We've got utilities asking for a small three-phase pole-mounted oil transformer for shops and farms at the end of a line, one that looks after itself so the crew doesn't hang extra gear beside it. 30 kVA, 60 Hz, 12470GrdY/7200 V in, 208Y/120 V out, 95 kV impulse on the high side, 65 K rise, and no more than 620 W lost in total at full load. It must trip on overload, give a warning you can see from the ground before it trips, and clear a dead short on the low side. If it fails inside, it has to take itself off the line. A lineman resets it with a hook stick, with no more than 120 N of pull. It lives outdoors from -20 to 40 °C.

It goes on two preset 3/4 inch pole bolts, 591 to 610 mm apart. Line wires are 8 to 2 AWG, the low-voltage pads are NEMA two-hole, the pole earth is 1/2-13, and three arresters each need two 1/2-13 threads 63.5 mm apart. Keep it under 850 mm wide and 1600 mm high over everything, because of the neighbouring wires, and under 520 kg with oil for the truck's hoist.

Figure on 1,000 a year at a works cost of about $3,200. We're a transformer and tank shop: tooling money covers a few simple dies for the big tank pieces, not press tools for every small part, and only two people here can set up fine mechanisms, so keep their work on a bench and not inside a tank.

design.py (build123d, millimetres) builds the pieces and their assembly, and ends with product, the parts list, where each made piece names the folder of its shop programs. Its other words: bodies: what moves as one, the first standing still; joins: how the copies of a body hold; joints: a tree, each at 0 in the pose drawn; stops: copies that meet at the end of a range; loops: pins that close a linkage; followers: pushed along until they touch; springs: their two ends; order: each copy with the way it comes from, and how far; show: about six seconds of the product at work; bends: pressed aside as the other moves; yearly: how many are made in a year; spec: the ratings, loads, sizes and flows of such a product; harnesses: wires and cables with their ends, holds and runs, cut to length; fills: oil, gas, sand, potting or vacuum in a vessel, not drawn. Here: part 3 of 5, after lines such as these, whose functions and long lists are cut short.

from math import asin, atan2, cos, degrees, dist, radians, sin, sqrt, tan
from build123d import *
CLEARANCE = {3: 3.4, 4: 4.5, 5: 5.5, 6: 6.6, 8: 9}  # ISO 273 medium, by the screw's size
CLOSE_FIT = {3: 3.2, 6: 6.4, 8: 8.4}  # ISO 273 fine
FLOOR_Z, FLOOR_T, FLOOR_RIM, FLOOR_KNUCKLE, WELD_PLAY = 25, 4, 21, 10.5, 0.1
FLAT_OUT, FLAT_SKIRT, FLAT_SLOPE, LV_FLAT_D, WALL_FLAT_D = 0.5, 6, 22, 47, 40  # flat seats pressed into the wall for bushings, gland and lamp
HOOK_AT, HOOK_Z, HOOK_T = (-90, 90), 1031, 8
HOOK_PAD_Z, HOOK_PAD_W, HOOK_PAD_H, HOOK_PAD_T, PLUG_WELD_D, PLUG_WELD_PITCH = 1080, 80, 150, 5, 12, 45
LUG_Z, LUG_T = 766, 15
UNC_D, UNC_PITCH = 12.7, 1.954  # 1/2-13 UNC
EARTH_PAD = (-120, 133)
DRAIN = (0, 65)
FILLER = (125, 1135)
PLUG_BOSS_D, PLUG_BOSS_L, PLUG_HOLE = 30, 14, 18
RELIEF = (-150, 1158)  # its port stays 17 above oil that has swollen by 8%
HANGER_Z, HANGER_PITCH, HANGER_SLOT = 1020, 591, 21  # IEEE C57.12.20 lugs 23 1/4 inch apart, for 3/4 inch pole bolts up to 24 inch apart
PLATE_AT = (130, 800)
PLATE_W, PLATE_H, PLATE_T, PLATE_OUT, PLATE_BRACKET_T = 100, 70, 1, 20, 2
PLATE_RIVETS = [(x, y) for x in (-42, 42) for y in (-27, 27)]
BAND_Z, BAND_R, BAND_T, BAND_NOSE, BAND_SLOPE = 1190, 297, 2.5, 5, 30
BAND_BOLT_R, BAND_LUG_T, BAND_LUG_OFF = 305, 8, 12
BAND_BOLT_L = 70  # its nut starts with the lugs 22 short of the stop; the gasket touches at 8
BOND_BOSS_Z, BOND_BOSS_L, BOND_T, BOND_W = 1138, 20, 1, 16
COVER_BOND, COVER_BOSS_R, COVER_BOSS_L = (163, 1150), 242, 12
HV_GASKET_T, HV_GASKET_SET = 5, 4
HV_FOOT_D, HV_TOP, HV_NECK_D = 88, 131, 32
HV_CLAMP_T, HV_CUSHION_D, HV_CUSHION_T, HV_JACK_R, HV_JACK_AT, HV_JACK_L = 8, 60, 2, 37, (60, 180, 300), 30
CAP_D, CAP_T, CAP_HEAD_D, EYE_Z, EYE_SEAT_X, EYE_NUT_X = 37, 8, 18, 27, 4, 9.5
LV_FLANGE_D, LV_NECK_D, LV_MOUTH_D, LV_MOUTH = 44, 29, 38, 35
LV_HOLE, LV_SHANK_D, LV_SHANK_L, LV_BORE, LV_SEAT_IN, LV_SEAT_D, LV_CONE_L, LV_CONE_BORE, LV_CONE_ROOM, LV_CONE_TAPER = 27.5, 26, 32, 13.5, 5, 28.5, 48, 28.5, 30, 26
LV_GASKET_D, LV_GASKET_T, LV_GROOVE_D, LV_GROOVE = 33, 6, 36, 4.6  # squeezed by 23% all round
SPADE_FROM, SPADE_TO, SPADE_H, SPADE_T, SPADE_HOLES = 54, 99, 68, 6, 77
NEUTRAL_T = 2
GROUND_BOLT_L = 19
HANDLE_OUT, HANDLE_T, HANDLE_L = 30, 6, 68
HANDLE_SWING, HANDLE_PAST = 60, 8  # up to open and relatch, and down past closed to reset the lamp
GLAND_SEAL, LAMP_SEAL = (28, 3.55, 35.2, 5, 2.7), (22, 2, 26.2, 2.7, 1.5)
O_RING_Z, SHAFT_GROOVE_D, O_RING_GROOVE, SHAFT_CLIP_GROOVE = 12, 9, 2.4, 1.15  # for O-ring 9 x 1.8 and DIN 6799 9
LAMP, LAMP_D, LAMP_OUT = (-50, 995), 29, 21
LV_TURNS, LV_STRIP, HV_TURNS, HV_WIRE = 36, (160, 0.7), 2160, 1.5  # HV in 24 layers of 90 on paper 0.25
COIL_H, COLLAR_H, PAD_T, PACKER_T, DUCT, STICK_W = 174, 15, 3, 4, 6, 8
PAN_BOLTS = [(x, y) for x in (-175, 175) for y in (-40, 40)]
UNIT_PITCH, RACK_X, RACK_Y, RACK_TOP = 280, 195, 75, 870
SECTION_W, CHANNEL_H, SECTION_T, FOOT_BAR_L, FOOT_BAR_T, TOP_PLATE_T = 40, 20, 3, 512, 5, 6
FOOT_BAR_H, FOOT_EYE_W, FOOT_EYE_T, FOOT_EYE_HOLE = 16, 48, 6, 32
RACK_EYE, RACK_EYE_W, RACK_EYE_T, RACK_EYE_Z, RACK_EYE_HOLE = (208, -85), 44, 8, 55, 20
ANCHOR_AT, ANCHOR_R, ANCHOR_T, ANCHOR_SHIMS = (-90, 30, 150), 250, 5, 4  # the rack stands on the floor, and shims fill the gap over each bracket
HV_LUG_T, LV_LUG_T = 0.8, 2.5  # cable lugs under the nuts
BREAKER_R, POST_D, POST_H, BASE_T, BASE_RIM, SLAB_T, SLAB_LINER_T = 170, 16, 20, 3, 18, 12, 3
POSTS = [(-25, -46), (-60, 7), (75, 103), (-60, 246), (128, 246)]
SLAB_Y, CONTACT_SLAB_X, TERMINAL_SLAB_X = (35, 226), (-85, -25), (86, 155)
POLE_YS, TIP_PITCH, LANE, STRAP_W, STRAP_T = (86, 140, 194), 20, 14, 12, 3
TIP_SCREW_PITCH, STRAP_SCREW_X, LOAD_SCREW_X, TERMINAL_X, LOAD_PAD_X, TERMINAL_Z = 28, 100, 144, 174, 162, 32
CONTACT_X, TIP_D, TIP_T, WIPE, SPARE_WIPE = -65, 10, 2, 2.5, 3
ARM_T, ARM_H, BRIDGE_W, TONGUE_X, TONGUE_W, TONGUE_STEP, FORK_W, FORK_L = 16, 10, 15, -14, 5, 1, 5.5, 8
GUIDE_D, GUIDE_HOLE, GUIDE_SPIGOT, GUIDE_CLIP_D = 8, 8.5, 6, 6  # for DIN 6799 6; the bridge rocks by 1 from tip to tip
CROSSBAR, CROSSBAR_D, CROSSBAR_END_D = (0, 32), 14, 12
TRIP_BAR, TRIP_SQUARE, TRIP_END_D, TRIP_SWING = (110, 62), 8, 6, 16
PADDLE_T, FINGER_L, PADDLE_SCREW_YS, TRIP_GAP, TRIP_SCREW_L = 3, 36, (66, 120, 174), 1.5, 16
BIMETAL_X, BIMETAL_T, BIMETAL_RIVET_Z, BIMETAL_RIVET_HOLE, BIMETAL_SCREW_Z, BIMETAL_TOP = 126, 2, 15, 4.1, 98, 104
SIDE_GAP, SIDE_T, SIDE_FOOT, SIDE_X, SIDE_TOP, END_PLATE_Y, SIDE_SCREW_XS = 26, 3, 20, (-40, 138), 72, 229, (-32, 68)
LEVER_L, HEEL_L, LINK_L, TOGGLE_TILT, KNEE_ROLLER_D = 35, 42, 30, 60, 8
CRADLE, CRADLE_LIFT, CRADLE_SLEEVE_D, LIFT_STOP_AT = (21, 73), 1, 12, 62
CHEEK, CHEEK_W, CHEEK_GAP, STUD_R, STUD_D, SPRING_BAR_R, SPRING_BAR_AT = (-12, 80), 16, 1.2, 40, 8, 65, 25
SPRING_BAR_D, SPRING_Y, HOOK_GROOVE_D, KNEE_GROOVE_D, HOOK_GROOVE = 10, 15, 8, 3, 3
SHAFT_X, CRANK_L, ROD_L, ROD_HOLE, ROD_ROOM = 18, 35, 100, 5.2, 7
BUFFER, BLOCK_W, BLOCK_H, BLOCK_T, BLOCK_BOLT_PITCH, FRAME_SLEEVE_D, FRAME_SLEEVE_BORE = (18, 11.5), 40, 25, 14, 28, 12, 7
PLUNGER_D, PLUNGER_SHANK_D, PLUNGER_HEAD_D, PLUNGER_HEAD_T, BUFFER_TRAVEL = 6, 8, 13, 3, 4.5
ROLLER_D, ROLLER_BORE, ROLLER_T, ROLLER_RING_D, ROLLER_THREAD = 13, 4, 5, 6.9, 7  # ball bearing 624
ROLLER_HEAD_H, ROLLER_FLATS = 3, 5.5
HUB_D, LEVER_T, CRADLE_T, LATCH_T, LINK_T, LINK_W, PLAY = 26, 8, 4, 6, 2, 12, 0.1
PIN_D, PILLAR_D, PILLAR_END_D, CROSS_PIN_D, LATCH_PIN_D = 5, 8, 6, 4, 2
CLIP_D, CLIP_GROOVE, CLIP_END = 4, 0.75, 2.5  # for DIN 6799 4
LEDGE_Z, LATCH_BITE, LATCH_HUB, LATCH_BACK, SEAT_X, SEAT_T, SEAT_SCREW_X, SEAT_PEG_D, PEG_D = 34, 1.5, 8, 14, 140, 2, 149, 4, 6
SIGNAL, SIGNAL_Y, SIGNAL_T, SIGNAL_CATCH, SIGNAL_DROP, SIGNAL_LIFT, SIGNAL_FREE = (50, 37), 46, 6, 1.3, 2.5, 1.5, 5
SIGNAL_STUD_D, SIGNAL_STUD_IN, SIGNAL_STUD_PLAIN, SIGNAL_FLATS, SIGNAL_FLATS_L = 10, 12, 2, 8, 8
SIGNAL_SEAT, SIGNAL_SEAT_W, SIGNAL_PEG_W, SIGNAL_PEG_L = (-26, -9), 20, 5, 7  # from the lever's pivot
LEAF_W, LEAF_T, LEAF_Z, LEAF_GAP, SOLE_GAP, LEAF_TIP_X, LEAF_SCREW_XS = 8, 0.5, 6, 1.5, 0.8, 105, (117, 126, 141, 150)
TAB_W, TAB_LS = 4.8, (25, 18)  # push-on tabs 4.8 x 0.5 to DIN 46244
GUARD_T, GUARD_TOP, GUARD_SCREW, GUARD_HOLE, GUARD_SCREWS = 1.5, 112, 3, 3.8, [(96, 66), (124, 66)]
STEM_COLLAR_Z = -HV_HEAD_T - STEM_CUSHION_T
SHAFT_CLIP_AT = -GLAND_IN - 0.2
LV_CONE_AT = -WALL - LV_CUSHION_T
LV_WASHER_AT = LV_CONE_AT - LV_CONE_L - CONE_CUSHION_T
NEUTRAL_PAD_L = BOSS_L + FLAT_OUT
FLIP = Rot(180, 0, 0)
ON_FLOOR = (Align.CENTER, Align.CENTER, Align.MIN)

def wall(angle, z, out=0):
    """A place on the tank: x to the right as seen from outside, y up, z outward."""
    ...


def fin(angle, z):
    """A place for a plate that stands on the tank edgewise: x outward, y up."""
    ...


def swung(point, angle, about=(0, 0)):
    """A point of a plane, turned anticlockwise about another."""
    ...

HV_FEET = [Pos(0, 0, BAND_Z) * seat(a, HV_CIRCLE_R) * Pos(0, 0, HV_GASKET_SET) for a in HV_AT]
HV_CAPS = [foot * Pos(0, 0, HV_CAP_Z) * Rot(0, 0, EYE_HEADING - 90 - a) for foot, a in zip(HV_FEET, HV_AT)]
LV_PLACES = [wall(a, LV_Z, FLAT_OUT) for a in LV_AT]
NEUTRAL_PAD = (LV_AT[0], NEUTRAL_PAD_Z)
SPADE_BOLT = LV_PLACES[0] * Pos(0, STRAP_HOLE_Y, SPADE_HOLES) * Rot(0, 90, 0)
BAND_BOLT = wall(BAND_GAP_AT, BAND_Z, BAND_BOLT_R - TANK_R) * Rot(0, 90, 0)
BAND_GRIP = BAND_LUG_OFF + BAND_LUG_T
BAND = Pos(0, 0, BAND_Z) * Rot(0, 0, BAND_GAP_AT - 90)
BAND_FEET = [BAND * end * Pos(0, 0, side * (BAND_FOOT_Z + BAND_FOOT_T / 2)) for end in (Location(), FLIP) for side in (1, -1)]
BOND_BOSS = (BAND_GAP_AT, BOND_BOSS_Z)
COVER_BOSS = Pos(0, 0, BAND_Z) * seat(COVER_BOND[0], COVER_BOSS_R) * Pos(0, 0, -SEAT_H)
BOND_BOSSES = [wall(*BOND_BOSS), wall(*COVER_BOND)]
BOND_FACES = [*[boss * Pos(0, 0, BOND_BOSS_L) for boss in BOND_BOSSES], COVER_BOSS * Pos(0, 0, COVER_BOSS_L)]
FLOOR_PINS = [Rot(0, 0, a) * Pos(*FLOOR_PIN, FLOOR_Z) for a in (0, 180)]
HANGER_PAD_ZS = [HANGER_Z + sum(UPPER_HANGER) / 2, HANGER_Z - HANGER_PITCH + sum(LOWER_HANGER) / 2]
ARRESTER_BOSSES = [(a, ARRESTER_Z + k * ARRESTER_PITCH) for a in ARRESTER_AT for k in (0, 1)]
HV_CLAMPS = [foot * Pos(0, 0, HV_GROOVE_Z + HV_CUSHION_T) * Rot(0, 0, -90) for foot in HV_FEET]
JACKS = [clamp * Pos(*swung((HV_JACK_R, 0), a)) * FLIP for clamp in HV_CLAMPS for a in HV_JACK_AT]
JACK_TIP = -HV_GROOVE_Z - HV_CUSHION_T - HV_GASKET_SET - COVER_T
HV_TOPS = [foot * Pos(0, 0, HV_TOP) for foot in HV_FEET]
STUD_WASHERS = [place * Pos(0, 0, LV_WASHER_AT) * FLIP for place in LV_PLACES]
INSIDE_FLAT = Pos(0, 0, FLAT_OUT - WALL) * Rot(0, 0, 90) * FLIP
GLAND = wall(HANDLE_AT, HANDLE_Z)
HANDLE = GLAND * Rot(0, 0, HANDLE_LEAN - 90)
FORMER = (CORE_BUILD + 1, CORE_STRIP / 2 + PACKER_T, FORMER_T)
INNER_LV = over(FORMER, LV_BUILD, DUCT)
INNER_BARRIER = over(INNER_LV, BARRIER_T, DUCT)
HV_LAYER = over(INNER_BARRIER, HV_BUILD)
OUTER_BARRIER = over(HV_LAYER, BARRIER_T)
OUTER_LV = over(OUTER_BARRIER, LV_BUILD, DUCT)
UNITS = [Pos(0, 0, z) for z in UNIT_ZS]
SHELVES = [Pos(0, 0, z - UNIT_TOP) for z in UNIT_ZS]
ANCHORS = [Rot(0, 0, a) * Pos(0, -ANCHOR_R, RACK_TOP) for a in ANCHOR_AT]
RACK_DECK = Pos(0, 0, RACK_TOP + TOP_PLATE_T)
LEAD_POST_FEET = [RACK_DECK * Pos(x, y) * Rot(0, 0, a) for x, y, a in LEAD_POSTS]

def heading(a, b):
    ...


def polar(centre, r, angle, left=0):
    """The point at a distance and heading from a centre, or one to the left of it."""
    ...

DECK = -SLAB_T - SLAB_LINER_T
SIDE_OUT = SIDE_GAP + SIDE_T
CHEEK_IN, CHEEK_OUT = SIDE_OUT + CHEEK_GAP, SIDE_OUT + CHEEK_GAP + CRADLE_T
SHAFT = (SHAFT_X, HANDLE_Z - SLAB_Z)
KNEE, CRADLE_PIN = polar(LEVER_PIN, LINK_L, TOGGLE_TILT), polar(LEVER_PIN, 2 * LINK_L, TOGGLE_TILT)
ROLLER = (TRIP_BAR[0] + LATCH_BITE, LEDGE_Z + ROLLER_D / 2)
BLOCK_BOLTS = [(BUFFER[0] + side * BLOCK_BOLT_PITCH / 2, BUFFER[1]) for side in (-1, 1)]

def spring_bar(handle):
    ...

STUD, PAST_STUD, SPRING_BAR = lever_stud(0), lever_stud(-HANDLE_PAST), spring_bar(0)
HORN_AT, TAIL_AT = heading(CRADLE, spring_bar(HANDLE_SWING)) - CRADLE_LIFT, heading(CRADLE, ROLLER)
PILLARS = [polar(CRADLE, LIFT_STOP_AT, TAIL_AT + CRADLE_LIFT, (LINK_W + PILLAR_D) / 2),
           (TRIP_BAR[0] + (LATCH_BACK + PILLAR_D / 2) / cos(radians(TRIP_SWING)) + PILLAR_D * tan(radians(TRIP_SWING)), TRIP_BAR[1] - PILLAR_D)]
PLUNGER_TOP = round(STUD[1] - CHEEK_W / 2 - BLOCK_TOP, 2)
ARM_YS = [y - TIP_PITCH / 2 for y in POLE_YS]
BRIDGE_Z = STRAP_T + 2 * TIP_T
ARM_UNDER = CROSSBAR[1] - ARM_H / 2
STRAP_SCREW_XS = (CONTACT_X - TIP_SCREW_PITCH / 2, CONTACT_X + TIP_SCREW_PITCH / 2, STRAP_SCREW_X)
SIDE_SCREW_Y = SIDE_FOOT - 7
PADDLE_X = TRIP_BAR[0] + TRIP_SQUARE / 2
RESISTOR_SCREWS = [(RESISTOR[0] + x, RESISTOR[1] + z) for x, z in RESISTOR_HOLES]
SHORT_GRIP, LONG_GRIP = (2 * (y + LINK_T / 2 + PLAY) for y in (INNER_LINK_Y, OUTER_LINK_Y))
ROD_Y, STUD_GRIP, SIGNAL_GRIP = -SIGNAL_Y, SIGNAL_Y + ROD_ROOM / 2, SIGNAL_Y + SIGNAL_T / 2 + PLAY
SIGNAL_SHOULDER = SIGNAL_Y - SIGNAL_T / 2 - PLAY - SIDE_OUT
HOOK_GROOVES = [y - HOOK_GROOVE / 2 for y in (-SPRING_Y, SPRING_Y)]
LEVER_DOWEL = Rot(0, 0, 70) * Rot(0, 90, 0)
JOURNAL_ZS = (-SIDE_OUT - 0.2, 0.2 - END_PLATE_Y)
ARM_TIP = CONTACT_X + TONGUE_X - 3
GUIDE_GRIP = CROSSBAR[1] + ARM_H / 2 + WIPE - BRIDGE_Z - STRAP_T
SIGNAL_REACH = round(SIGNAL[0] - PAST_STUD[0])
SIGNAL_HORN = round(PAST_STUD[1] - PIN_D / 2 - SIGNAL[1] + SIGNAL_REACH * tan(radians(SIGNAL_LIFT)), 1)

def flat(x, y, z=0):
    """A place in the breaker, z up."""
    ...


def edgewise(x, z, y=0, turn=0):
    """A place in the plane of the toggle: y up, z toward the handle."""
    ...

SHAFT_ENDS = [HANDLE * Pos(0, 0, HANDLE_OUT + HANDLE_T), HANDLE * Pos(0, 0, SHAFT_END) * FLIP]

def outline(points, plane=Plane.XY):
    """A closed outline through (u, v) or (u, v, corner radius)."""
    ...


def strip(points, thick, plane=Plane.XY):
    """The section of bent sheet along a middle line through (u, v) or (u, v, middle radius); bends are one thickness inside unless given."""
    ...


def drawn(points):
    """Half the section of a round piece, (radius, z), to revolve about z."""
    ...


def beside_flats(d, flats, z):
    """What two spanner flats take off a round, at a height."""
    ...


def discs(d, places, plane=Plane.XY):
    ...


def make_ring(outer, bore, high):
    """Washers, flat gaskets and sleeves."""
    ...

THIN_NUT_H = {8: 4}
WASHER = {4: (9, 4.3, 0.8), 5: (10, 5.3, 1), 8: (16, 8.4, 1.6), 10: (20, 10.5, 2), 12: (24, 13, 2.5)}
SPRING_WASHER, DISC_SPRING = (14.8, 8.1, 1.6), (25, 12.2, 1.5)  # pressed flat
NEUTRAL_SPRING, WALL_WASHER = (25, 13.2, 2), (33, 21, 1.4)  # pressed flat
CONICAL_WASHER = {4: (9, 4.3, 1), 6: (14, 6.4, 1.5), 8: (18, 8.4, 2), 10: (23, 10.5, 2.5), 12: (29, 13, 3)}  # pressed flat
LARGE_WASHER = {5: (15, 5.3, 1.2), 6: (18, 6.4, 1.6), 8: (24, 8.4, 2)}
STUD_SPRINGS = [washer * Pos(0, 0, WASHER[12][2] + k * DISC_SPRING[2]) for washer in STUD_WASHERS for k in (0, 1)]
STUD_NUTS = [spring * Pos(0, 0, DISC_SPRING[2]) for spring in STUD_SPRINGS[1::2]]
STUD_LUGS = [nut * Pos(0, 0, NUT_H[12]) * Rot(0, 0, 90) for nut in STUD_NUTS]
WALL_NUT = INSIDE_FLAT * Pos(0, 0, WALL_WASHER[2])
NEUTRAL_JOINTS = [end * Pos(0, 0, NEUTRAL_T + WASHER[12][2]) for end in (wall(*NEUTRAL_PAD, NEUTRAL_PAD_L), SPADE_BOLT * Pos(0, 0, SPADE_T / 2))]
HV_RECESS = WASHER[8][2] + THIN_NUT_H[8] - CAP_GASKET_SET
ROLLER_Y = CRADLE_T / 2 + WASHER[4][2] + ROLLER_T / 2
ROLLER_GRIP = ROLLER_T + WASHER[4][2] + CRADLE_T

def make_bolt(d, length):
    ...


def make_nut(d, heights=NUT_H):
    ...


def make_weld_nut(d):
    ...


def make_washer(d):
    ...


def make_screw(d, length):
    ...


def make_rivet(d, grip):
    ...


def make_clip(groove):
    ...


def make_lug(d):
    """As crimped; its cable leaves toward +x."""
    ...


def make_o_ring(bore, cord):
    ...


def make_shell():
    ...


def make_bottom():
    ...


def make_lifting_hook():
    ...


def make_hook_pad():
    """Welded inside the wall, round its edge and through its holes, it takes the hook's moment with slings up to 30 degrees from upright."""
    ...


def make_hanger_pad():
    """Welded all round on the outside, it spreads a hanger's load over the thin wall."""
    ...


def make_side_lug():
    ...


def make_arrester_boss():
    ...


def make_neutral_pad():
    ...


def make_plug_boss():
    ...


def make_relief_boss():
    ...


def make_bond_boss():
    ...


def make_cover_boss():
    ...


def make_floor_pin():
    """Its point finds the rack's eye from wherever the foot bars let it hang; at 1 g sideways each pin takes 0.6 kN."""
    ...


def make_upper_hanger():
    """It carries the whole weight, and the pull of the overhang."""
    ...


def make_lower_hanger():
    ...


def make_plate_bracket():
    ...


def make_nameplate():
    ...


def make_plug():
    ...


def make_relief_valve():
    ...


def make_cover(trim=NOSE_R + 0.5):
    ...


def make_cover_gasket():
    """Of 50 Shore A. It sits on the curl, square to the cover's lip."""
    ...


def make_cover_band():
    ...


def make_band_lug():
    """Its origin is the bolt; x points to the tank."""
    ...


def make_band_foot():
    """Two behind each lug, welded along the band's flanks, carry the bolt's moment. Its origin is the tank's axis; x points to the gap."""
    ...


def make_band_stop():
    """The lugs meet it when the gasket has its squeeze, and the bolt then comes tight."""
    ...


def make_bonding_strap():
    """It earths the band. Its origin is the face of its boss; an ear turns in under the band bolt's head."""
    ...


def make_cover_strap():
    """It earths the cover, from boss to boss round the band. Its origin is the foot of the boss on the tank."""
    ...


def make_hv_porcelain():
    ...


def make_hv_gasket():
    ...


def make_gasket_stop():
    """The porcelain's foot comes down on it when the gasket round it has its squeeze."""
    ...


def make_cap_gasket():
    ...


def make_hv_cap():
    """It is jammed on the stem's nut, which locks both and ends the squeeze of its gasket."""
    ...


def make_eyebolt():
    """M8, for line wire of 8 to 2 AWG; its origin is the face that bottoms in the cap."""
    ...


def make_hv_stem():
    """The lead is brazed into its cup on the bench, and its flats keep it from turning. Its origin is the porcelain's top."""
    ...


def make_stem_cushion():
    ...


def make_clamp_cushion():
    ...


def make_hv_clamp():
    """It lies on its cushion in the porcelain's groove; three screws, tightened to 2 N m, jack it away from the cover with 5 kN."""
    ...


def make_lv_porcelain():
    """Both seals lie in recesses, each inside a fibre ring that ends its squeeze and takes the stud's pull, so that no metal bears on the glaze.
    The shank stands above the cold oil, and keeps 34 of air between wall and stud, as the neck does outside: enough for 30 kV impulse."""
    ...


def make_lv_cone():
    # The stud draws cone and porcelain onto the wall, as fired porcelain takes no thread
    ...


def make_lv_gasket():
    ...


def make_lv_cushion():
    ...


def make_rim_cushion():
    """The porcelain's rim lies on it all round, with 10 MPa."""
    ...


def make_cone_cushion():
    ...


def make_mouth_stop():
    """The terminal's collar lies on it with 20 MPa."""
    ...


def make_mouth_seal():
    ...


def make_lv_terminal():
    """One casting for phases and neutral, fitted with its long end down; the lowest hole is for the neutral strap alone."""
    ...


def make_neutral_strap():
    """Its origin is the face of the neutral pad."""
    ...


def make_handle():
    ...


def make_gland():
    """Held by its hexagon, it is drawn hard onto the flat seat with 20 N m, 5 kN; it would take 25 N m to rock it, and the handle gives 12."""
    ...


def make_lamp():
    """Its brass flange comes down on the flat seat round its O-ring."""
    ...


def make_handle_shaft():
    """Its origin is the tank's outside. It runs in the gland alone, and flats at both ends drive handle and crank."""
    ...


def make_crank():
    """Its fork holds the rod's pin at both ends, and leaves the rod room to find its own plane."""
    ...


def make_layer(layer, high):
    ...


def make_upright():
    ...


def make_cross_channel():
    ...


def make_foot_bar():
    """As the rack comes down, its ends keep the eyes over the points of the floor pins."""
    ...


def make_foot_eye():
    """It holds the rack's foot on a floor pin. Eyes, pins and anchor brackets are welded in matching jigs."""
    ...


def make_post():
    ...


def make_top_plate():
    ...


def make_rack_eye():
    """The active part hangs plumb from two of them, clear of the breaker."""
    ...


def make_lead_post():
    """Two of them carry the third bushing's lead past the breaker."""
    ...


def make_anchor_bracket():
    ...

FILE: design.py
def frame_plate(top, holes):
    """Its face is y = 0, and its foot points to +y; top is its upper edge from the front backward."""
    (rear, front), toe, low = SIDE_X, 112, DECK + SIDE_T / 2
    with BuildPart() as plate:
        extrude(strip([(SIDE_T / 2, 0), (SIDE_T / 2, low), (SIDE_FOOT, low)], SIDE_T, Plane.YZ.offset(rear)), toe - rear)
        # The lamp contact's tab passes under its nose
        extrude(outline([(rear, 0), (toe, 0), (toe, 12, 4), (front, 12, 4), (front, SIDE_TOP, 4), *top], Plane.XZ), -SIDE_T)
        for d, places in [(CROSSBAR_END_D, [CROSSBAR]), (TRIP_END_D, [TRIP_BAR]), *holes]:
            extrude(discs(d, places, Plane.XZ), -SIDE_T, mode=Mode.SUBTRACT)
        with Locations(*[(x, SIDE_SCREW_Y) for x in SIDE_SCREW_XS]):
            Hole(CLEARANCE[5] / 2)
    return plate.part


def toggle_plate(own_holes):
    """The spring bar lands on its crown at the end of the move past closed."""
    x, z = spring_bar(-HANDLE_PAST)
    crown = round(z - SPRING_BAR_D / 2, 1)
    return frame_plate([(round(x) + 24, SIDE_TOP, 10), (round(x) + 10, crown, 6), (CHEEK[0] - 8, crown, 8), (SIDE_X[0], 40, 10)],
                       [(PILLAR_END_D, [CRADLE, *PILLARS]), (PIN_D, [CHEEK]), (CLEARANCE[6], BLOCK_BOLTS), own_holes])


def make_side_plate():
    with BuildPart() as plate:
        add(toggle_plate((PILLAR_END_D, [SIGNAL])))
        mirror(about=Plane.XZ, mode=Mode.REPLACE)
    return plate.part


def make_outer_side_plate():
    return toggle_plate((GUARD_SCREW, [*GUARD_SCREWS, *RESISTOR_SCREWS]))


def make_end_plate():
    low = CROSSBAR[1] + CROSSBAR_D
    return frame_plate([(86, SIDE_TOP, 4), (70, low, 10), (SIDE_X[0], low, 10)], [(GUARD_SCREW, GUARD_SCREWS)])


def clip_groove(z, d=CLIP_D):
    return Pos(0, 0, z) * make_ring(2 * d, d, CLIP_GROOVE)


def make_pillar(d=PILLAR_D, shoulder=SIDE_GAP, top=SIDE_OUT):
    """The cradle turns on one; the others are stops."""
    end = PILLAR_END_D / 2 - 0.02
    half = [(d / 2, shoulder), (end, shoulder), (end, top - 0.4), (end - 0.4, top), (0, top)]
    with BuildPart() as pillar:
        revolve(drawn([*[(r, -z) for r, z in half[::-1]], *half]), Axis.Z)
    return pillar.part


def make_frame_sleeve():
    return make_ring(FRAME_SLEEVE_D, FRAME_SLEEVE_BORE, 2 * SIDE_GAP)


def make_buffer_block():
    """It guides the plunger, and its bolts draw both side plates onto the frame sleeves."""
    with BuildPart() as block:
        Box(BLOCK_W, BLOCK_H, BLOCK_T)
        with GridLocations(BLOCK_BOLT_PITCH, 0, 2, 1):
            Hole(CLEARANCE[6] / 2)
        extrude(discs(PLUNGER_D, [(0, 0)], Plane.XZ), BLOCK_H, both=True, mode=Mode.SUBTRACT)
    return block.part


def make_buffer_plunger():
    """Its clip sets the closed position, and its shoulder keeps the spring from going solid."""
    stem, shank, head, low, neck = PLUNGER_D / 2 - 0.03, PLUNGER_SHANK_D / 2, PLUNGER_HEAD_D / 2, -BLOCK_H - CLIP_END - 1, PLUNGER_TOP - PLUNGER_HEAD_T
    with BuildPart() as plunger:
        revolve(drawn([(0, low), (stem, low, 0.4), (stem, BUFFER_TRAVEL), (shank, BUFFER_TRAVEL), (shank, neck), (head, neck), (head, PLUNGER_TOP, 0.5), (0, PLUNGER_TOP)]), Axis.Z)
        add(clip_groove(-BLOCK_H - CLIP_GROOVE), mode=Mode.SUBTRACT)
    return plunger.part


def make_breaker_guard():
    near, far, top, low = -SIDE_OUT - GUARD_T / 2, END_PLATE_Y + SIDE_T + GUARD_T / 2, GUARD_TOP - GUARD_T / 2, SIDE_TOP - 12
    slope = 36  # room for the lamp's wires
    with BuildPart() as guard:
        extrude(strip([(near, low), (near, top - slope), (near + slope, top), (far, top), (far, low)], GUARD_T, Plane.YZ.offset(88)), 48)
        for d, places in [(GUARD_HOLE, GUARD_SCREWS), (TRIP_END_D + 6, [(TRIP_BAR[0], low)])]:
            extrude(discs(d, places, Plane.XZ), 2 * far, both=True, mode=Mode.SUBTRACT)
    return guard.part


def make_spring_seat():
    low = DECK + SEAT_T / 2
    with BuildPart() as bracket:
        extrude(strip([(SEAT_T / 2, LEDGE_Z + 7), (SEAT_T / 2, low), (16, low)], SEAT_T, Plane.XZ), 10, both=True)
        extrude(discs(SEAT_PEG_D + 2 * PLAY, [(0, LEDGE_Z)], Plane.YZ), SEAT_T, mode=Mode.SUBTRACT)
        with Locations((SEAT_SCREW_X - SEAT_X, 0)):
            Hole(CLEARANCE[5] / 2)
    return bracket.part


# ---- Breaker poles: line strap, tips and bridge, inner strap, hairpin bimetal, load strap
# A screw on each side of a fixed tip holds it down when a welded contact is torn open.
# Tips and bimetals are brazed on, so straps and bridges are chromium copper: the braze would leave plain copper soft.
def make_line_strap():
    rear, front = CONTACT_SLAB_X[0], TERMINAL_X + 9
    with BuildPart() as strap:
        with Locations(((rear + front) / 2, 0)):
            Box(front - rear, STRAP_W, STRAP_T, align=ON_FLOOR)
        with Locations(*[(x, 0) for x in STRAP_SCREW_XS]):
            Hole(CLEARANCE[4] / 2)
        with Locations((TERMINAL_X, 0)):
            Hole(CLOSE_FIT[6] / 2)
    return strap.part


def make_inner_strap():
    x, z = BIMETAL_X - STRAP_T / 2, STRAP_T / 2
    with BuildPart() as strap:
        extrude(strip([(CONTACT_SLAB_X[0], z), (x, z), (x, BIMETAL_RIVET_Z + 7)], STRAP_T, Plane.XZ), STRAP_W / 2, both=True)
        with Locations(*[(x, 0) for x in STRAP_SCREW_XS]):
            Hole(CLEARANCE[4] / 2)
        extrude(discs(BIMETAL_RIVET_HOLE, [(0, BIMETAL_RIVET_Z)], Plane.YZ), BIMETAL_X, mode=Mode.SUBTRACT)
    return strap.part


def make_load_strap():
    rear, front, z = BIMETAL_X + BIMETAL_T + STRAP_T / 2, LOAD_PAD_X - STRAP_T / 2, STRAP_T / 2
    with BuildPart() as strap:
        extrude(strip([(rear, BIMETAL_RIVET_Z + 7), (rear, z), (front, z), (front, TERMINAL_Z + 9)], STRAP_T, Plane.XZ), STRAP_W / 2, both=True)
        with Locations((LOAD_SCREW_X, 0)):
            Hole(CLEARANCE[4] / 2)
        extrude(discs(BIMETAL_RIVET_HOLE, [(0, BIMETAL_RIVET_Z)], Plane.YZ), LOAD_SCREW_X, mode=Mode.SUBTRACT)
        extrude(discs(CLOSE_FIT[6], [(0, TERMINAL_Z)], Plane.YZ.offset(LOAD_PAD_X)), -STRAP_T, mode=Mode.SUBTRACT)
    return strap.part


def make_bimetal():
    """Grade TB1425: its tip moves 0.04 a kelvin, or pushes with 0.66 N. Its legs narrow toward the roots, where the current heats them most."""
    out, slot, low, top = (LANE + STRAP_W) / 2, (LANE - STRAP_W) / 2, BIMETAL_RIVET_Z - 7, BIMETAL_TOP
    half = [(slot, top - 16, slot), (slot, low), (out, low), (out, low + 14), (out - 2, low + 17), (out - 2, low + 30), (out, low + 33), (out, top, 3)]
    with BuildPart() as bimetal:
        extrude(outline([*half, *[(-p[0], *p[1:]) for p in half[::-1]]]), BIMETAL_T)
        with Locations((-LANE / 2, BIMETAL_RIVET_Z), (LANE / 2, BIMETAL_RIVET_Z)):
            Hole(BIMETAL_RIVET_HOLE / 2)
        with Locations((0, BIMETAL_SCREW_Z)):
            Hole(CLOSE_FIT[3] / 2)
    return bimetal.part


def make_contact_tip():
    with BuildPart() as tip:
        Cylinder(TIP_D / 2, TIP_T, align=ON_FLOOR)
        chamfer(tip.edges().sort_by(Axis.Z)[-1], 0.5)
    return tip.part


def make_spring(spring):
    wire, outer, coils, free, fitted = spring
    return make_ring(outer, outer - 2 * wire, fitted)


def make_contact_bridge():
    """A tongue in the arm's fork keeps it from turning."""
    with BuildPart() as bridge:
        with BuildSketch():
            RectangleRounded(BRIDGE_W, TIP_PITCH + STRAP_W, 2)
        extrude(amount=STRAP_T)
        extrude(strip([(0, STRAP_T / 2), (TONGUE_X, STRAP_T / 2), (TONGUE_X, CROSSBAR[1] + ARM_H / 2 - BRIDGE_Z)], STRAP_T, Plane.XZ), TONGUE_W / 2 + TONGUE_STEP, both=True)
        with Locations(*[(TONGUE_X, side * (TONGUE_W + TONGUE_STEP) / 2, ARM_UNDER - SPARE_WIPE - BRIDGE_Z) for side in (-1, 1)]):
            Box(STRAP_T, TONGUE_STEP, 2 * ARM_H, align=ON_FLOOR, mode=Mode.SUBTRACT)
        Hole(GUIDE_SPIGOT / 2)
    return bridge.part


def make_guide_pin():
    """It is brazed into the bridge; its clip lifts the bridge once the wipe is used up."""
    r, spigot, top = (GUIDE_D - PLAY) / 2, (GUIDE_SPIGOT - PLAY) / 2, GUIDE_GRIP + CLIP_END
    with BuildPart() as pin:
        revolve(drawn([(0, -STRAP_T), (spigot, -STRAP_T, 0.4), (spigot, 0), (r, 0), (r, top, 0.4), (0, top)]), Axis.Z)
        add(clip_groove(GUIDE_GRIP, GUIDE_CLIP_D), mode=Mode.SUBTRACT)
    return pin.part


def arm_outline():
    half = [(HUB_D / 2, HUB_D / 2, 8), (-12, HUB_D / 2, 10), (-50, ARM_H / 2, 10), (ARM_TIP, ARM_H / 2)]
    return outline([*half, *[(p[0], -p[1], *p[2:]) for p in half[::-1]]])


def make_contact_arm():
    with BuildPart() as arm:
        extrude(arm_outline(), ARM_T / 2, both=True)
        Hole(CROSSBAR_D / 2)
        with BuildSketch(Plane.XZ):
            Circle(CROSS_PIN_D / 2)
            with Locations((CONTACT_X, 0)):
                Circle(GUIDE_HOLE / 2)
            with Locations((ARM_TIP, 0)):
                SlotOverall(2 * FORK_L, FORK_W)
        extrude(amount=HUB_D, both=True, mode=Mode.SUBTRACT)
    return arm.part


# ---- Breaker mechanism; z runs toward the handle from the plane of the toggle.
# The handle only swings the spring lever. When the line of the two toggle springs crosses the cradle pin, the knee snaps over:
# open at 50 degrees of the handle, shut at 15. On a trip the cradle carries the knee across the lever's pivot, and the handle rises to 35.
def make_crossbar():
    r, end, near, far = CROSSBAR_D / 2 - 0.03, CROSSBAR_END_D / 2 - 0.03, *JOURNAL_ZS
    with BuildPart() as bar:
        revolve(drawn([(0, SIDE_OUT), (end, SIDE_OUT, 0.5), (end, near), (r, near), (r, far), (end, far), (end, far - 4, 0.5), (0, far - 4)]), Axis.Z)
        extrude(discs(CROSS_PIN_D, [(0, -y) for y in ARM_YS], Plane.XZ), CROSSBAR_D, both=True, mode=Mode.SUBTRACT)
        with Locations(LEVER_DOWEL):
            Hole(CROSS_PIN_D / 2)
    return bar.part


def limb(length, wide, angle=0):
    """A round-ended arm from the origin."""
    with BuildSketch() as arm:
        with Locations(swung((length / 2, 0), angle)):
            SlotCenterToCenter(length, wide, rotation=angle)
    return arm.sketch


def make_drive_lever():
    """The toggle pushes its arm, and its heel ends the opening."""
    with BuildPart() as lever:
        with BuildSketch():
            add([limb(LEVER_L, LINK_W, TOGGLE_TILT + 90), limb(HEEL_L, ARM_H)])
            Circle(HUB_D / 2)
        extrude(amount=LEVER_T / 2, both=True)
        Hole(CROSSBAR_END_D / 2)
        with Locations(swung((0, LEVER_L), TOGGLE_TILT)):
            Hole(PIN_D / 2)
        with Locations(LEVER_DOWEL):
            Hole(CROSS_PIN_D / 2)
    return lever.part


def make_link(length, thick, hole=PIN_D):
    """Toggle links and the rod from the crank."""
    with BuildPart() as link:
        extrude(limb(length, LINK_W), thick / 2, both=True)
        with Locations((0, 0), (length, 0)):
            Hole(hole / 2)
    return link.part


def make_toggle_link():
    return make_link(LINK_L, LINK_T)


def make_operating_rod():
    """Its wide holes and its room on the stud take up what gland and breaker stand out of line."""
    return make_link(ROD_L, CRADLE_T, ROD_HOLE)


def make_lever_cheek():
    """Two cheeks, their studs and the spring bar are welded into the spring lever."""
    arms = [(SPRING_BAR_R, SPRING_BAR_AT), (STUD_R, heading(CHEEK, STUD))]
    with BuildPart() as cheek:
        for length, angle in arms:
            extrude(limb(length, CHEEK_W, angle), CRADLE_T / 2, both=True)
        Hole(PIN_D / 2)
        with Locations(*[swung((length, 0), angle) for length, angle in arms]):
            Hole(PILLAR_END_D / 2)
    return cheek.part


def hook_grooves(d):
    return [Pos(0, 0, z) * make_ring(2 * d, d, HOOK_GROOVE) for z in HOOK_GROOVES]


def make_spring_bar():
    with BuildPart() as bar:
        add(make_pillar(SPRING_BAR_D, CHEEK_IN, CHEEK_OUT))
        add(hook_grooves(HOOK_GROOVE_D), mode=Mode.SUBTRACT)
    return bar.part


def make_shoulder_stud(spigot, d, shoulder, journal, grip, under=0.02):
    """It stands on a plate at z = 0; a clip keeps a lever or rod on its journal."""
    end, r = PILLAR_END_D / 2 - under, journal / 2 - 0.03
    with BuildPart() as stud:
        revolve(drawn([(0, -spigot), (end - 0.6, -spigot), (end, 0.6 - spigot), (end, 0), (d / 2, 0), (d / 2, shoulder), (r, shoulder), (r, grip + CLIP_END, 0.4), (0, grip + CLIP_END)]), Axis.Z)
        add(clip_groove(grip), mode=Mode.SUBTRACT)
    return stud.part


def make_lever_stud():
    """The outer one takes the rod, and the inner one resets the signal lever."""
    return make_shoulder_stud(CRADLE_T, STUD_D, STUD_GRIP - ROD_ROOM - CHEEK_OUT, PIN_D, STUD_GRIP - CHEEK_OUT)


def make_pin(grip):
    r, z = PIN_D / 2 - 0.03, grip / 2
    with BuildPart() as pin:
        revolve(drawn([(0, z + 1.5), (4, z + 1.5, 0.5), (4, z), (r, z), (r, -z - CLIP_END, 0.4), (0, -z - CLIP_END)]), Axis.Z)
        add(clip_groove(-z - CLIP_GROOVE), mode=Mode.SUBTRACT)
    return pin.part


def make_knee_pin():
    """The toggle springs hook on its ends."""
    r, z, end = PIN_D / 2 - 0.03, LONG_GRIP / 2, SPRING_Y + HOOK_GROOVE / 2 + 2
    with BuildPart() as pin:
        revolve(drawn([(0, end), (r, end, 0.4), (r, -end, 0.4), (0, -end)]), Axis.Z)
        add([clip_groove(z), clip_groove(-z - CLIP_GROOVE), *hook_grooves(KNEE_GROOVE_D)], mode=Mode.SUBTRACT)
    return pin.part


def make_knee_roller():
    return make_ring(KNEE_ROLLER_D, PIN_D, CRADLE_T)


def make_cradle():
    """The primary latch. It anchors the toggle while the roller on its tail lies on the trip latch; its chin stops the knee, and the spring bar resets it by its horn."""
    w, face, tail, horn = LINK_W / 2, SPRING_BAR_D / 2, dist(CRADLE, ROLLER), dist(CRADLE, spring_bar(HANDLE_SWING))
    limbs = [(CRADLE, TAIL_AT, [(0, -12, 20), (tail + w, -w, 5.5), (tail + w, w, 5.5), (16, w, 10)]),
             (CRADLE, HORN_AT, [(horn - 24, face, 10), (horn + 8, face, 3), (horn + 8, face + 8, 3)]),
             (KNEE, TOGGLE_TILT, [(LINK_L - 2, w + 2, 6), (12, -KNEE_ROLLER_D / 2, 6), (-7, -KNEE_ROLLER_D / 2, 2)])]
    with BuildPart() as cradle:
        with BuildSketch(Pos(-CRADLE[0], -CRADLE[1])):
            add(outline([(*polar(root, along, angle, left), r) for root, angle, corners in limbs for along, left, r in corners]))
            for d, place in [(PILLAR_D + PLAY, CRADLE), (PIN_D, CRADLE_PIN), (ROLLER_BORE, ROLLER)]:
                add(discs(d, [place]), mode=Mode.SUBTRACT)
        extrude(amount=CRADLE_T / 2, both=True)
    return cradle.part


def make_roller_pin():
    """A fitted screw; its head bears on the roller's inner ring, and has flats to hold it against its lock nut."""
    r, head, end = ROLLER_BORE / 2, ROLLER_RING_D / 2 - 0.2, -ROLLER_GRIP - ROLLER_THREAD + 1
    with BuildPart() as pin:
        revolve(drawn([(0, ROLLER_HEAD_H), (head, ROLLER_HEAD_H, 0.4), (head, 0), (r, 0), (r, end + 0.5), (r - 0.5, end), (0, end)]), Axis.Z)
        extrude(beside_flats(2 * head, ROLLER_FLATS, 0), ROLLER_HEAD_H, mode=Mode.SUBTRACT)
    return pin.part


def make_cradle_sleeve():
    return make_ring(CRADLE_SLEEVE_D, PILLAR_D + PLAY, SIDE_GAP - CRADLE_T / 2 - PLAY)


def make_trip_latch():
    """The secondary latch. The edge of its ledge lies under the trip bar, so that the roller's load holds it in; the ramp below lets the roller back."""
    hub, back, ledge, throat, rest = LATCH_HUB, LATCH_BACK, LEDGE_Z - TRIP_BAR[1], LATCH_BITE + ROLLER_D / 2 + 1.5, -PILLAR_D / 2
    ear = PILLARS[1][0] - TRIP_BAR[0] + PILLAR_D / 2
    peg = [(back, ledge - 1.5, 0.8), (back + 4, ledge - 1.5, 1), (back + 4, ledge + 1.5, 1), (back, ledge + 1.5, 0.8)]
    with BuildPart() as latch:
        extrude(outline([(-hub, hub, 6), (-hub, -hub, 6), (throat, -hub, 7), (throat, ledge, 0.8), (0, ledge), (0, ledge - 1), (6, ledge - 10, 1), (back, ledge - 10, 2), *peg,
                         (back, rest, 1.5), (ear, rest), (ear, 2, 2), (hub, hub, 7)]), LATCH_T / 2, both=True)
        Hole(TRIP_END_D / 2)
        extrude(discs(LATCH_PIN_D, [(0, 0)], Plane.XZ), hub, both=True, mode=Mode.SUBTRACT)
    return latch.part

def make_trip_bar():
    near, far = JOURNAL_ZS
    with BuildPart() as bar:
        revolve(drawn([(0, SIDE_OUT), (TRIP_END_D / 2 - 0.03, SIDE_OUT, 0.5), (TRIP_END_D / 2 - 0.03, far - 4, 0.5), (0, far - 4)]), Axis.Z)
        with Locations((0, 0, far)):
            Box(TRIP_SQUARE, TRIP_SQUARE, near - far, align=ON_FLOOR)
        extrude(discs(4, [(0, -y) for y in PADDLE_SCREW_YS], Plane.YZ), TRIP_SQUARE, both=True, mode=Mode.SUBTRACT)
        extrude(discs(LATCH_PIN_D, [(0, -ROLLER_Y)], Plane.XZ), TRIP_SQUARE, both=True, mode=Mode.SUBTRACT)
    return bar.part


def make_trip_paddle():
    """The bimetals push its top; the toe of its finger is the catch of the signal lever."""
    near, far, top = SIGNAL_Y + 8, POLE_YS[-1] + LANE, BIMETAL_TOP - TRIP_BAR[1]
    toe, heel, sole = SIGNAL_Y - 5, near + 9, -FINGER_L - 6
    with BuildPart() as paddle:
        extrude(outline([(near, -FINGER_L, 4), (toe, -FINGER_L, 1), (toe, sole, 1), (heel, sole, 4), (heel, -6, 4), (far, -6, 2), (far, top, 2), (near, top, 2)]), PADDLE_T)
        with Locations(*[(y, 0) for y in PADDLE_SCREW_YS]):
            Hole(CLEARANCE[4] / 2)
    return paddle.part


# ---- Signal switch. It drops at 2.1 degrees of the trip bar (three bimetals at 102 C, or one alone at 116 C), and stays down when they cool.
# The cradle drops at 4 degrees, with 10 N on the paddle (three at 130 C, or one alone at 140 C).
# The handle's move past closed lifts it back onto its catch, while the wipe keeps the main contacts shut.
def make_signal_lever():
    """Its tail lies on the paddle's toe, its horn under the spring lever's stud, and its foot over the lamp leaf. The spring pushes up under the horn."""
    tip, catch = PADDLE_X + SIGNAL_CATCH - SIGNAL[0], TRIP_BAR[1] - FINGER_L - SIGNAL[1]
    foot, sole = LEAF_TIP_X + 1 - SIGNAL[0], LEAF_Z + LEAF_T + SOLE_GAP - SIGNAL[1]
    x, z, side, r = *SIGNAL_SEAT, SIGNAL_SEAT_W / 2, SIGNAL_PEG_W / 2
    horn = [(9 - SIGNAL_REACH, SIGNAL_HORN, 4), (-7 - SIGNAL_REACH, SIGNAL_HORN, 2)]
    peg = [(x - side, z, 2), (x - r, z, r), (x - r, z - SIGNAL_PEG_L, r), (x + r, z - SIGNAL_PEG_L, r), (x + r, z, r), (0, z, 20)]
    with BuildPart() as lever:
        extrude(outline([(tip, catch), (tip - 1, catch + 6, 2), (8, 7, 10), *horn, *peg, (foot - 12, -15, 6), (foot - 4, sole, 4), (foot + 4, sole, 4), (foot + 2, catch, 3.5)]), SIGNAL_T / 2, both=True)
        Hole((PILLAR_END_D + PLAY) / 2)
    return lever.part


def make_signal_stud():
    """Flats on its shoulder hold it against its lock nut."""
    with BuildPart() as stud:
        add(make_shoulder_stud(SIGNAL_STUD_IN, SIGNAL_STUD_D, SIGNAL_SHOULDER, PILLAR_END_D, SIGNAL_GRIP - SIDE_OUT, under=0))
        extrude(beside_flats(SIGNAL_STUD_D, SIGNAL_FLATS, SIGNAL_SHOULDER), -SIGNAL_FLATS_L, mode=Mode.SUBTRACT)
    return stud.part


def leaf(points, screw_xs, tab):
    """Two screws keep it in line; a tab between them takes its wire."""
    x = sum(screw_xs) / 2
    with BuildPart() as blade:
        extrude(strip([(x, z + LEAF_T / 2, 2.5 * LEAF_T) for x, z in [*points, (screw_xs[1] + 4.5, 0)]], LEAF_T, Plane.XZ), LEAF_W / 2, both=True)
        extrude(outline([(x - TAB_W / 2, 0), (x - TAB_W / 2, -tab, 1), (x + TAB_W / 2, -tab, 1), (x + TAB_W / 2, 0)]), LEAF_T)
        with Locations(*[(x, 0) for x in screw_xs]):
            Hole(CLEARANCE[3] / 2)
    return blade.part


def make_lamp_contact():
    """The fixed contact; its short upturned end takes the leaf."""
    crest = LEAF_Z - LEAF_GAP - LEAF_T
    return leaf([(LEAF_TIP_X - 3, crest), (LEAF_TIP_X + 2, crest), (LEAF_TIP_X + 2 + crest, 0)], LEAF_SCREW_XS[:2], TAB_LS[0])


def make_lamp_leaf():
    step = LEAF_SCREW_XS[2] - 7
    return leaf([(LEAF_TIP_X - 4, LEAF_Z), (step, LEAF_Z), (step, 0)], LEAF_SCREW_XS[2:], TAB_LS[1])


def copies(piece, places, then=Location()):
    return [place * then * piece for place in places]


if __name__ == "__main__":
    assembly = Compound(children=[
        Location() * make_shell(),  # Shell-1
        Pos(0, 0, FLOOR_Z) * make_bottom(),  # Bottom-1
        *copies(make_floor_pin(), FLOOR_PINS),  # Floor pin
        *copies(make_lifting_hook(), [fin(a, HOOK_Z) for a in HOOK_AT]),  # Lifting hook
        *copies(make_hook_pad(), [Pos(0, 0, HOOK_PAD_Z) * Rot(0, 0, a) for a in HOOK_AT]),  # Hook pad
        *copies(make_side_lug(), [fin(a, LUG_Z) for a in HOOK_AT]),  # Side lug
        *copies(make_arrester_boss(), [wall(*spot) for spot in ARRESTER_BOSSES]),  # Arrester boss
        wall(*EARTH_PAD) * make_arrester_boss(),  # Ground pad-1
        wall(*NEUTRAL_PAD) * make_neutral_pad(),  # Neutral pad-1
        *copies(make_plug_boss(), [wall(*DRAIN), wall(*FILLER)]),  # Plug boss
        wall(*RELIEF) * make_relief_boss(),  # Relief boss-1
        *copies(make_bond_boss(), BOND_BOSSES),  # Bond boss
        COVER_BOSS * make_cover_boss(),  # Cover boss-1
        *copies(make_hanger_pad(), [Pos(0, 0, z) * Rot(0, 0, 180) for z in HANGER_PAD_ZS]),  # Hanger pad
        wall(180, HANGER_Z) * make_upper_hanger(),  # Upper hanger-1
        wall(180, HANGER_Z - HANGER_PITCH) * make_lower_hanger(),  # Lower hanger-1
        wall(*PLATE_AT) * make_plate_bracket(),  # Plate bracket-1
        wall(*PLATE_AT, PLATE_OUT) * make_nameplate(),  # Nameplate-1
        *copies(make_rivet(3, 3), [wall(*PLATE_AT, PLATE_OUT + PLATE_T) * Pos(*spot) for spot in PLATE_RIVETS]),  # Plate rivet
        wall(*DRAIN, PLUG_BOSS_L) * Rot(0, 0, -25) * make_plug(),  # Drain plug-1
        wall(*FILLER, PLUG_BOSS_L) * make_plug(),  # Filler plug-1
        wall(*RELIEF, PLUG_BOSS_L) * make_relief_valve(),  # Relief valve-1
        Pos(0, 0, BAND_Z) * make_cover(),  # Cover-1
        Pos(0, 0, BAND_Z) * make_cover_gasket(),  # Cover gasket-1
        BAND * make_cover_band(),  # Cover band-1
        *copies(make_band_lug(), [BAND_BOLT * Pos(0, 0, z) for z in (BAND_LUG_OFF, -BAND_GRIP)]),  # Band lug
        *copies(make_band_foot(), BAND_FEET),  # Band foot
        BAND_BOLT * Pos(0, 0, -BAND_LUG_OFF) * make_band_stop(),  # Band stop-1
        BAND_BOLT * Pos(0, 0, BAND_GRIP + BOND_T) * make_bolt(8, BAND_BOLT_L),  # Band bolt-1
        BAND_BOLT * Pos(0, 0, -BAND_GRIP) * FLIP * make_nut(8),  # Band nut-1
        wall(*BOND_BOSS, BOND_BOSS_L) * make_bonding_strap(),  # Bonding strap-1
        wall(*COVER_BOND) * make_cover_strap(),  # Cover strap-1
        *copies(make_ring(*SPRING_WASHER), BOND_FACES, Pos(0, 0, BOND_T)),  # Bond washer
        *copies(make_bolt(8, 12), BOND_FACES, Pos(0, 0, BOND_T + SPRING_WASHER[2])),  # Bond bolt
        *copies(make_hv_porcelain(), HV_FEET),  # HV porcelain
        *copies(make_hv_gasket(), HV_FEET, Pos(0, 0, -HV_GASKET_SET)),  # HV gasket
        *copies(make_gasket_stop(), HV_FEET, Pos(0, 0, -HV_GASKET_SET)),  # Gasket stop
        *copies(make_cap_gasket(), HV_FEET, Pos(0, 0, HV_TOP)),  # Cap gasket
        *copies(make_hv_cap(), HV_CAPS),  # HV cap
        *copies(make_eyebolt(), HV_CAPS, Pos(EYE_SEAT_X, 0, EYE_Z) * Rot(0, 90, 0)),  # Eyebolt
        *copies(make_ring(*SPRING_WASHER), HV_CAPS, Pos(EYE_NUT_X, 0, EYE_Z) * Rot(0, 90, 0)),  # Eyebolt washer
        *copies(make_nut(8), HV_CAPS, Pos(EYE_NUT_X + SPRING_WASHER[2], 0, EYE_Z) * Rot(0, 90, 0)),  # Eyebolt nut
        *copies(make_hv_stem(), HV_TOPS),  # HV stem
        *copies(make_stem_cushion(), HV_TOPS, Pos(0, 0, STEM_COLLAR_Z)),  # Stem cushion
        *copies(make_washer(8), HV_TOPS, Pos(0, 0, -HV_RECESS)),  # Stem washer
        *copies(make_nut(8, THIN_NUT_H), HV_TOPS, Pos(0, 0, WASHER[8][2] - HV_RECESS)),  # Stem nut
        *copies(make_hv_clamp(), HV_CLAMPS),  # HV clamp
        *copies(make_clamp_cushion(), HV_CLAMPS, Pos(0, 0, -HV_CUSHION_T)),  # Clamp cushion
        *copies(make_bolt(6, HV_JACK_L), JACKS, Pos(0, 0, HV_JACK_L - JACK_TIP)),  # Jack screw
        *copies(make_nut(6), JACKS),  # Jack nut
        *copies(make_lv_porcelain(), LV_PLACES),  # LV porcelain
        *copies(make_lv_gasket(), LV_PLACES, Pos(0, 0, (LV_GROOVE - LV_GASKET_T) / 2)),  # LV gasket
        *copies(make_rim_cushion(), LV_PLACES),  # Rim cushion
        *copies(make_lv_cushion(), LV_PLACES, Pos(0, 0, LV_CONE_AT)),  # LV cushion
        *copies(make_lv_cone(), LV_PLACES, Pos(0, 0, LV_CONE_AT) * FLIP),  # LV cone
        *copies(make_mouth_seal(), LV_PLACES, Pos(0, 0, LV_MOUTH - LV_SEAT_IN)),  # Mouth seal
        *copies(make_mouth_stop(), LV_PLACES, Pos(0, 0, LV_MOUTH - LV_SEAT_IN)),  # Mouth stop
        *copies(make_lv_terminal(), LV_PLACES),  # LV terminal
        *copies(make_cone_cushion(), LV_PLACES, Pos(0, 0, LV_WASHER_AT)),  # Cone cushion
        *copies(make_washer(12), STUD_WASHERS),  # Stud washer
        *copies(make_ring(*DISC_SPRING), STUD_SPRINGS),  # Stud spring washer
        *copies(make_nut(12), STUD_NUTS),  # Stud nut
        *copies(make_lug(12), STUD_LUGS),  # Stud lug
        *copies(make_ring(*CONICAL_WASHER[12]), STUD_LUGS, Pos(0, 0, LV_LUG_T)),  # Stud lead washer
        *copies(make_nut(12), STUD_LUGS, Pos(0, 0, LV_LUG_T + CONICAL_WASHER[12][2])),  # Stud lead nut
        wall(*NEUTRAL_PAD, NEUTRAL_PAD_L) * make_neutral_strap(),  # Neutral strap-1
        SPADE_BOLT * Pos(0, 0, -SPADE_T / 2) * FLIP * make_bolt(12, 30),  # Spade bolt-1
        SPADE_BOLT * Pos(0, 0, SPADE_T / 2 + NEUTRAL_T) * make_washer(12),  # Spade washer-1
        NEUTRAL_JOINTS[1] * Pos(0, 0, NEUTRAL_SPRING[2]) * make_nut(12),  # Spade nut-1
        wall(*NEUTRAL_PAD, NEUTRAL_PAD_L + NEUTRAL_T) * make_washer(12),  # Ground washer-1
        *copies(make_ring(*NEUTRAL_SPRING), NEUTRAL_JOINTS),  # Neutral spring washer
        NEUTRAL_JOINTS[0] * Pos(0, 0, NEUTRAL_SPRING[2]) * make_bolt(UNC_D, GROUND_BOLT_L),  # Ground bolt-1
        GLAND * make_gland(),  # Gland-1
        GLAND * Pos(0, 0, FLAT_OUT + GLAND_SEAL[-1] / 2) * make_o_ring(*GLAND_SEAL[:2]),  # Gland gasket-1
        *copies(make_ring(*WALL_WASHER), [GLAND, wall(*LAMP)], INSIDE_FLAT),  # Wall lock washer
        GLAND * WALL_NUT * make_nut(20),  # Gland nut-1
        HANDLE * Pos(0, 0, HANDLE_OUT) * make_handle(),  # Handle-1
        wall(*LAMP) * make_lamp(),  # Signal lamp-1
        wall(*LAMP, FLAT_OUT + LAMP_SEAL[-1] / 2) * make_o_ring(*LAMP_SEAL[:2]),  # Lamp gasket-1
        wall(*LAMP) * WALL_NUT * make_nut(20),  # Lamp nut-1
        HANDLE * make_handle_shaft(),  # Handle shaft-1
        HANDLE * Pos(0, 0, O_RING_Z) * make_o_ring(SHAFT_GROOVE_D, 1.8),  # Shaft seal-1
        HANDLE * Pos(0, 0, SHAFT_CLIP_AT) * FLIP * make_clip(SHAFT_GROOVE_D),  # Shaft clip-1
        *copies(make_ring(*LARGE_WASHER[5]), SHAFT_ENDS),  # Shaft washer
        *copies(make_screw(5, 10), SHAFT_ENDS, Pos(0, 0, LARGE_WASHER[5][2])),  # Shaft screw
        edgewise(*SHAFT, ROD_Y, -HANDLE_SWING / 2) * make_crank(),  # Crank-1
        *copies(make_anchor_bracket(), ANCHORS, Pos(0, 0, -ANCHOR_SHIMS)),  # Anchor bracket
        *copies(make_weld_nut(10), ANCHORS, Pos(0, 0, -ANCHOR_SHIMS - ANCHOR_T) * FLIP),  # Anchor nut
        *copies(make_washer(10), [anchor * Pos(0, 0, z) for z in range(-ANCHOR_SHIMS, 0, WASHER[10][2]) for anchor in ANCHORS]),  # Anchor shim
        *copies(make_ring(*CONICAL_WASHER[10]), ANCHORS, Pos(0, 0, TOP_PLATE_T)),  # Anchor washer
        *copies(make_bolt(10, 30), ANCHORS, Pos(0, 0, TOP_PLATE_T + CONICAL_WASHER[10][2])),  # Anchor bolt
        *copies(make_upright(), [Pos(x * RACK_X, y * RACK_Y, FLOOR_Z) * Rot(0, 0, a) for x, y, a in [(-1, -1, 90), (-1, 1, 180), (1, -1, 0), (1, 1, 270)]]),  # Upright
        *copies(make_cross_channel(), [shelf * Pos(side * (RACK_X - SECTION_W / 2), 0) for shelf in SHELVES for side in (-1, 1)]),  # Cross channel
        *copies(make_foot_bar(), [Pos(0, side * (RACK_Y + FOOT_BAR_T / 2), FLOOR_Z) for side in (-1, 1)]),  # Foot bar
        *copies(make_foot_eye(), FLOOR_PINS, Pos(0, 0, FOOT_BAR_H - FOOT_EYE_T)),  # Foot eye
        *copies(make_weld_nut(8), [shelf * Pos(*spot, -SECTION_T) * FLIP for shelf in SHELVES for spot in PAN_BOLTS]),  # Rack nut
        Pos(0, 0, RACK_TOP) * make_top_plate(),  # Top plate-1
        *copies(make_post(), [flat(*spot, DECK - BASE_T - POST_H) for spot in POSTS]),  # Post
        *copies(make_rack_eye(), [RACK_DECK * Rot(0, 0, a) * Pos(*RACK_EYE) for a in (0, 180)], Rot(90, 0, 0)),  # Rack eye
        *copies(make_lead_post(), LEAD_POST_FEET),  # Lead post
        *copies(make_ring(*CONICAL_WASHER[6]), LEAD_POST_FEET, Pos(0, 0, -TOP_PLATE_T) * FLIP),  # Lead post washer
        *copies(make_bolt(6, 20), LEAD_POST_FEET, Pos(0, 0, -TOP_PLATE_T - CONICAL_WASHER[6][2]) * FLIP),  # Lead post bolt
        *copies(make_layer(FORMER, COIL_H), UNITS),  # Former
        *copies(make_layer(INNER_LV, LV_STRIP[0]), UNITS),  # Inner LV winding
        *copies(make_layer(INNER_BARRIER, COIL_H), UNITS),  # Inner barrier
        *copies(make_layer(HV_LAYER, COIL_H - 2 * COLLAR_H), UNITS),  # HV winding
        *copies(make_layer(OUTER_BARRIER, COIL_H), UNITS),  # Outer barrier
        *copies(make_layer(OUTER_LV, LV_STRIP[0]), UNITS),  # Outer LV winding
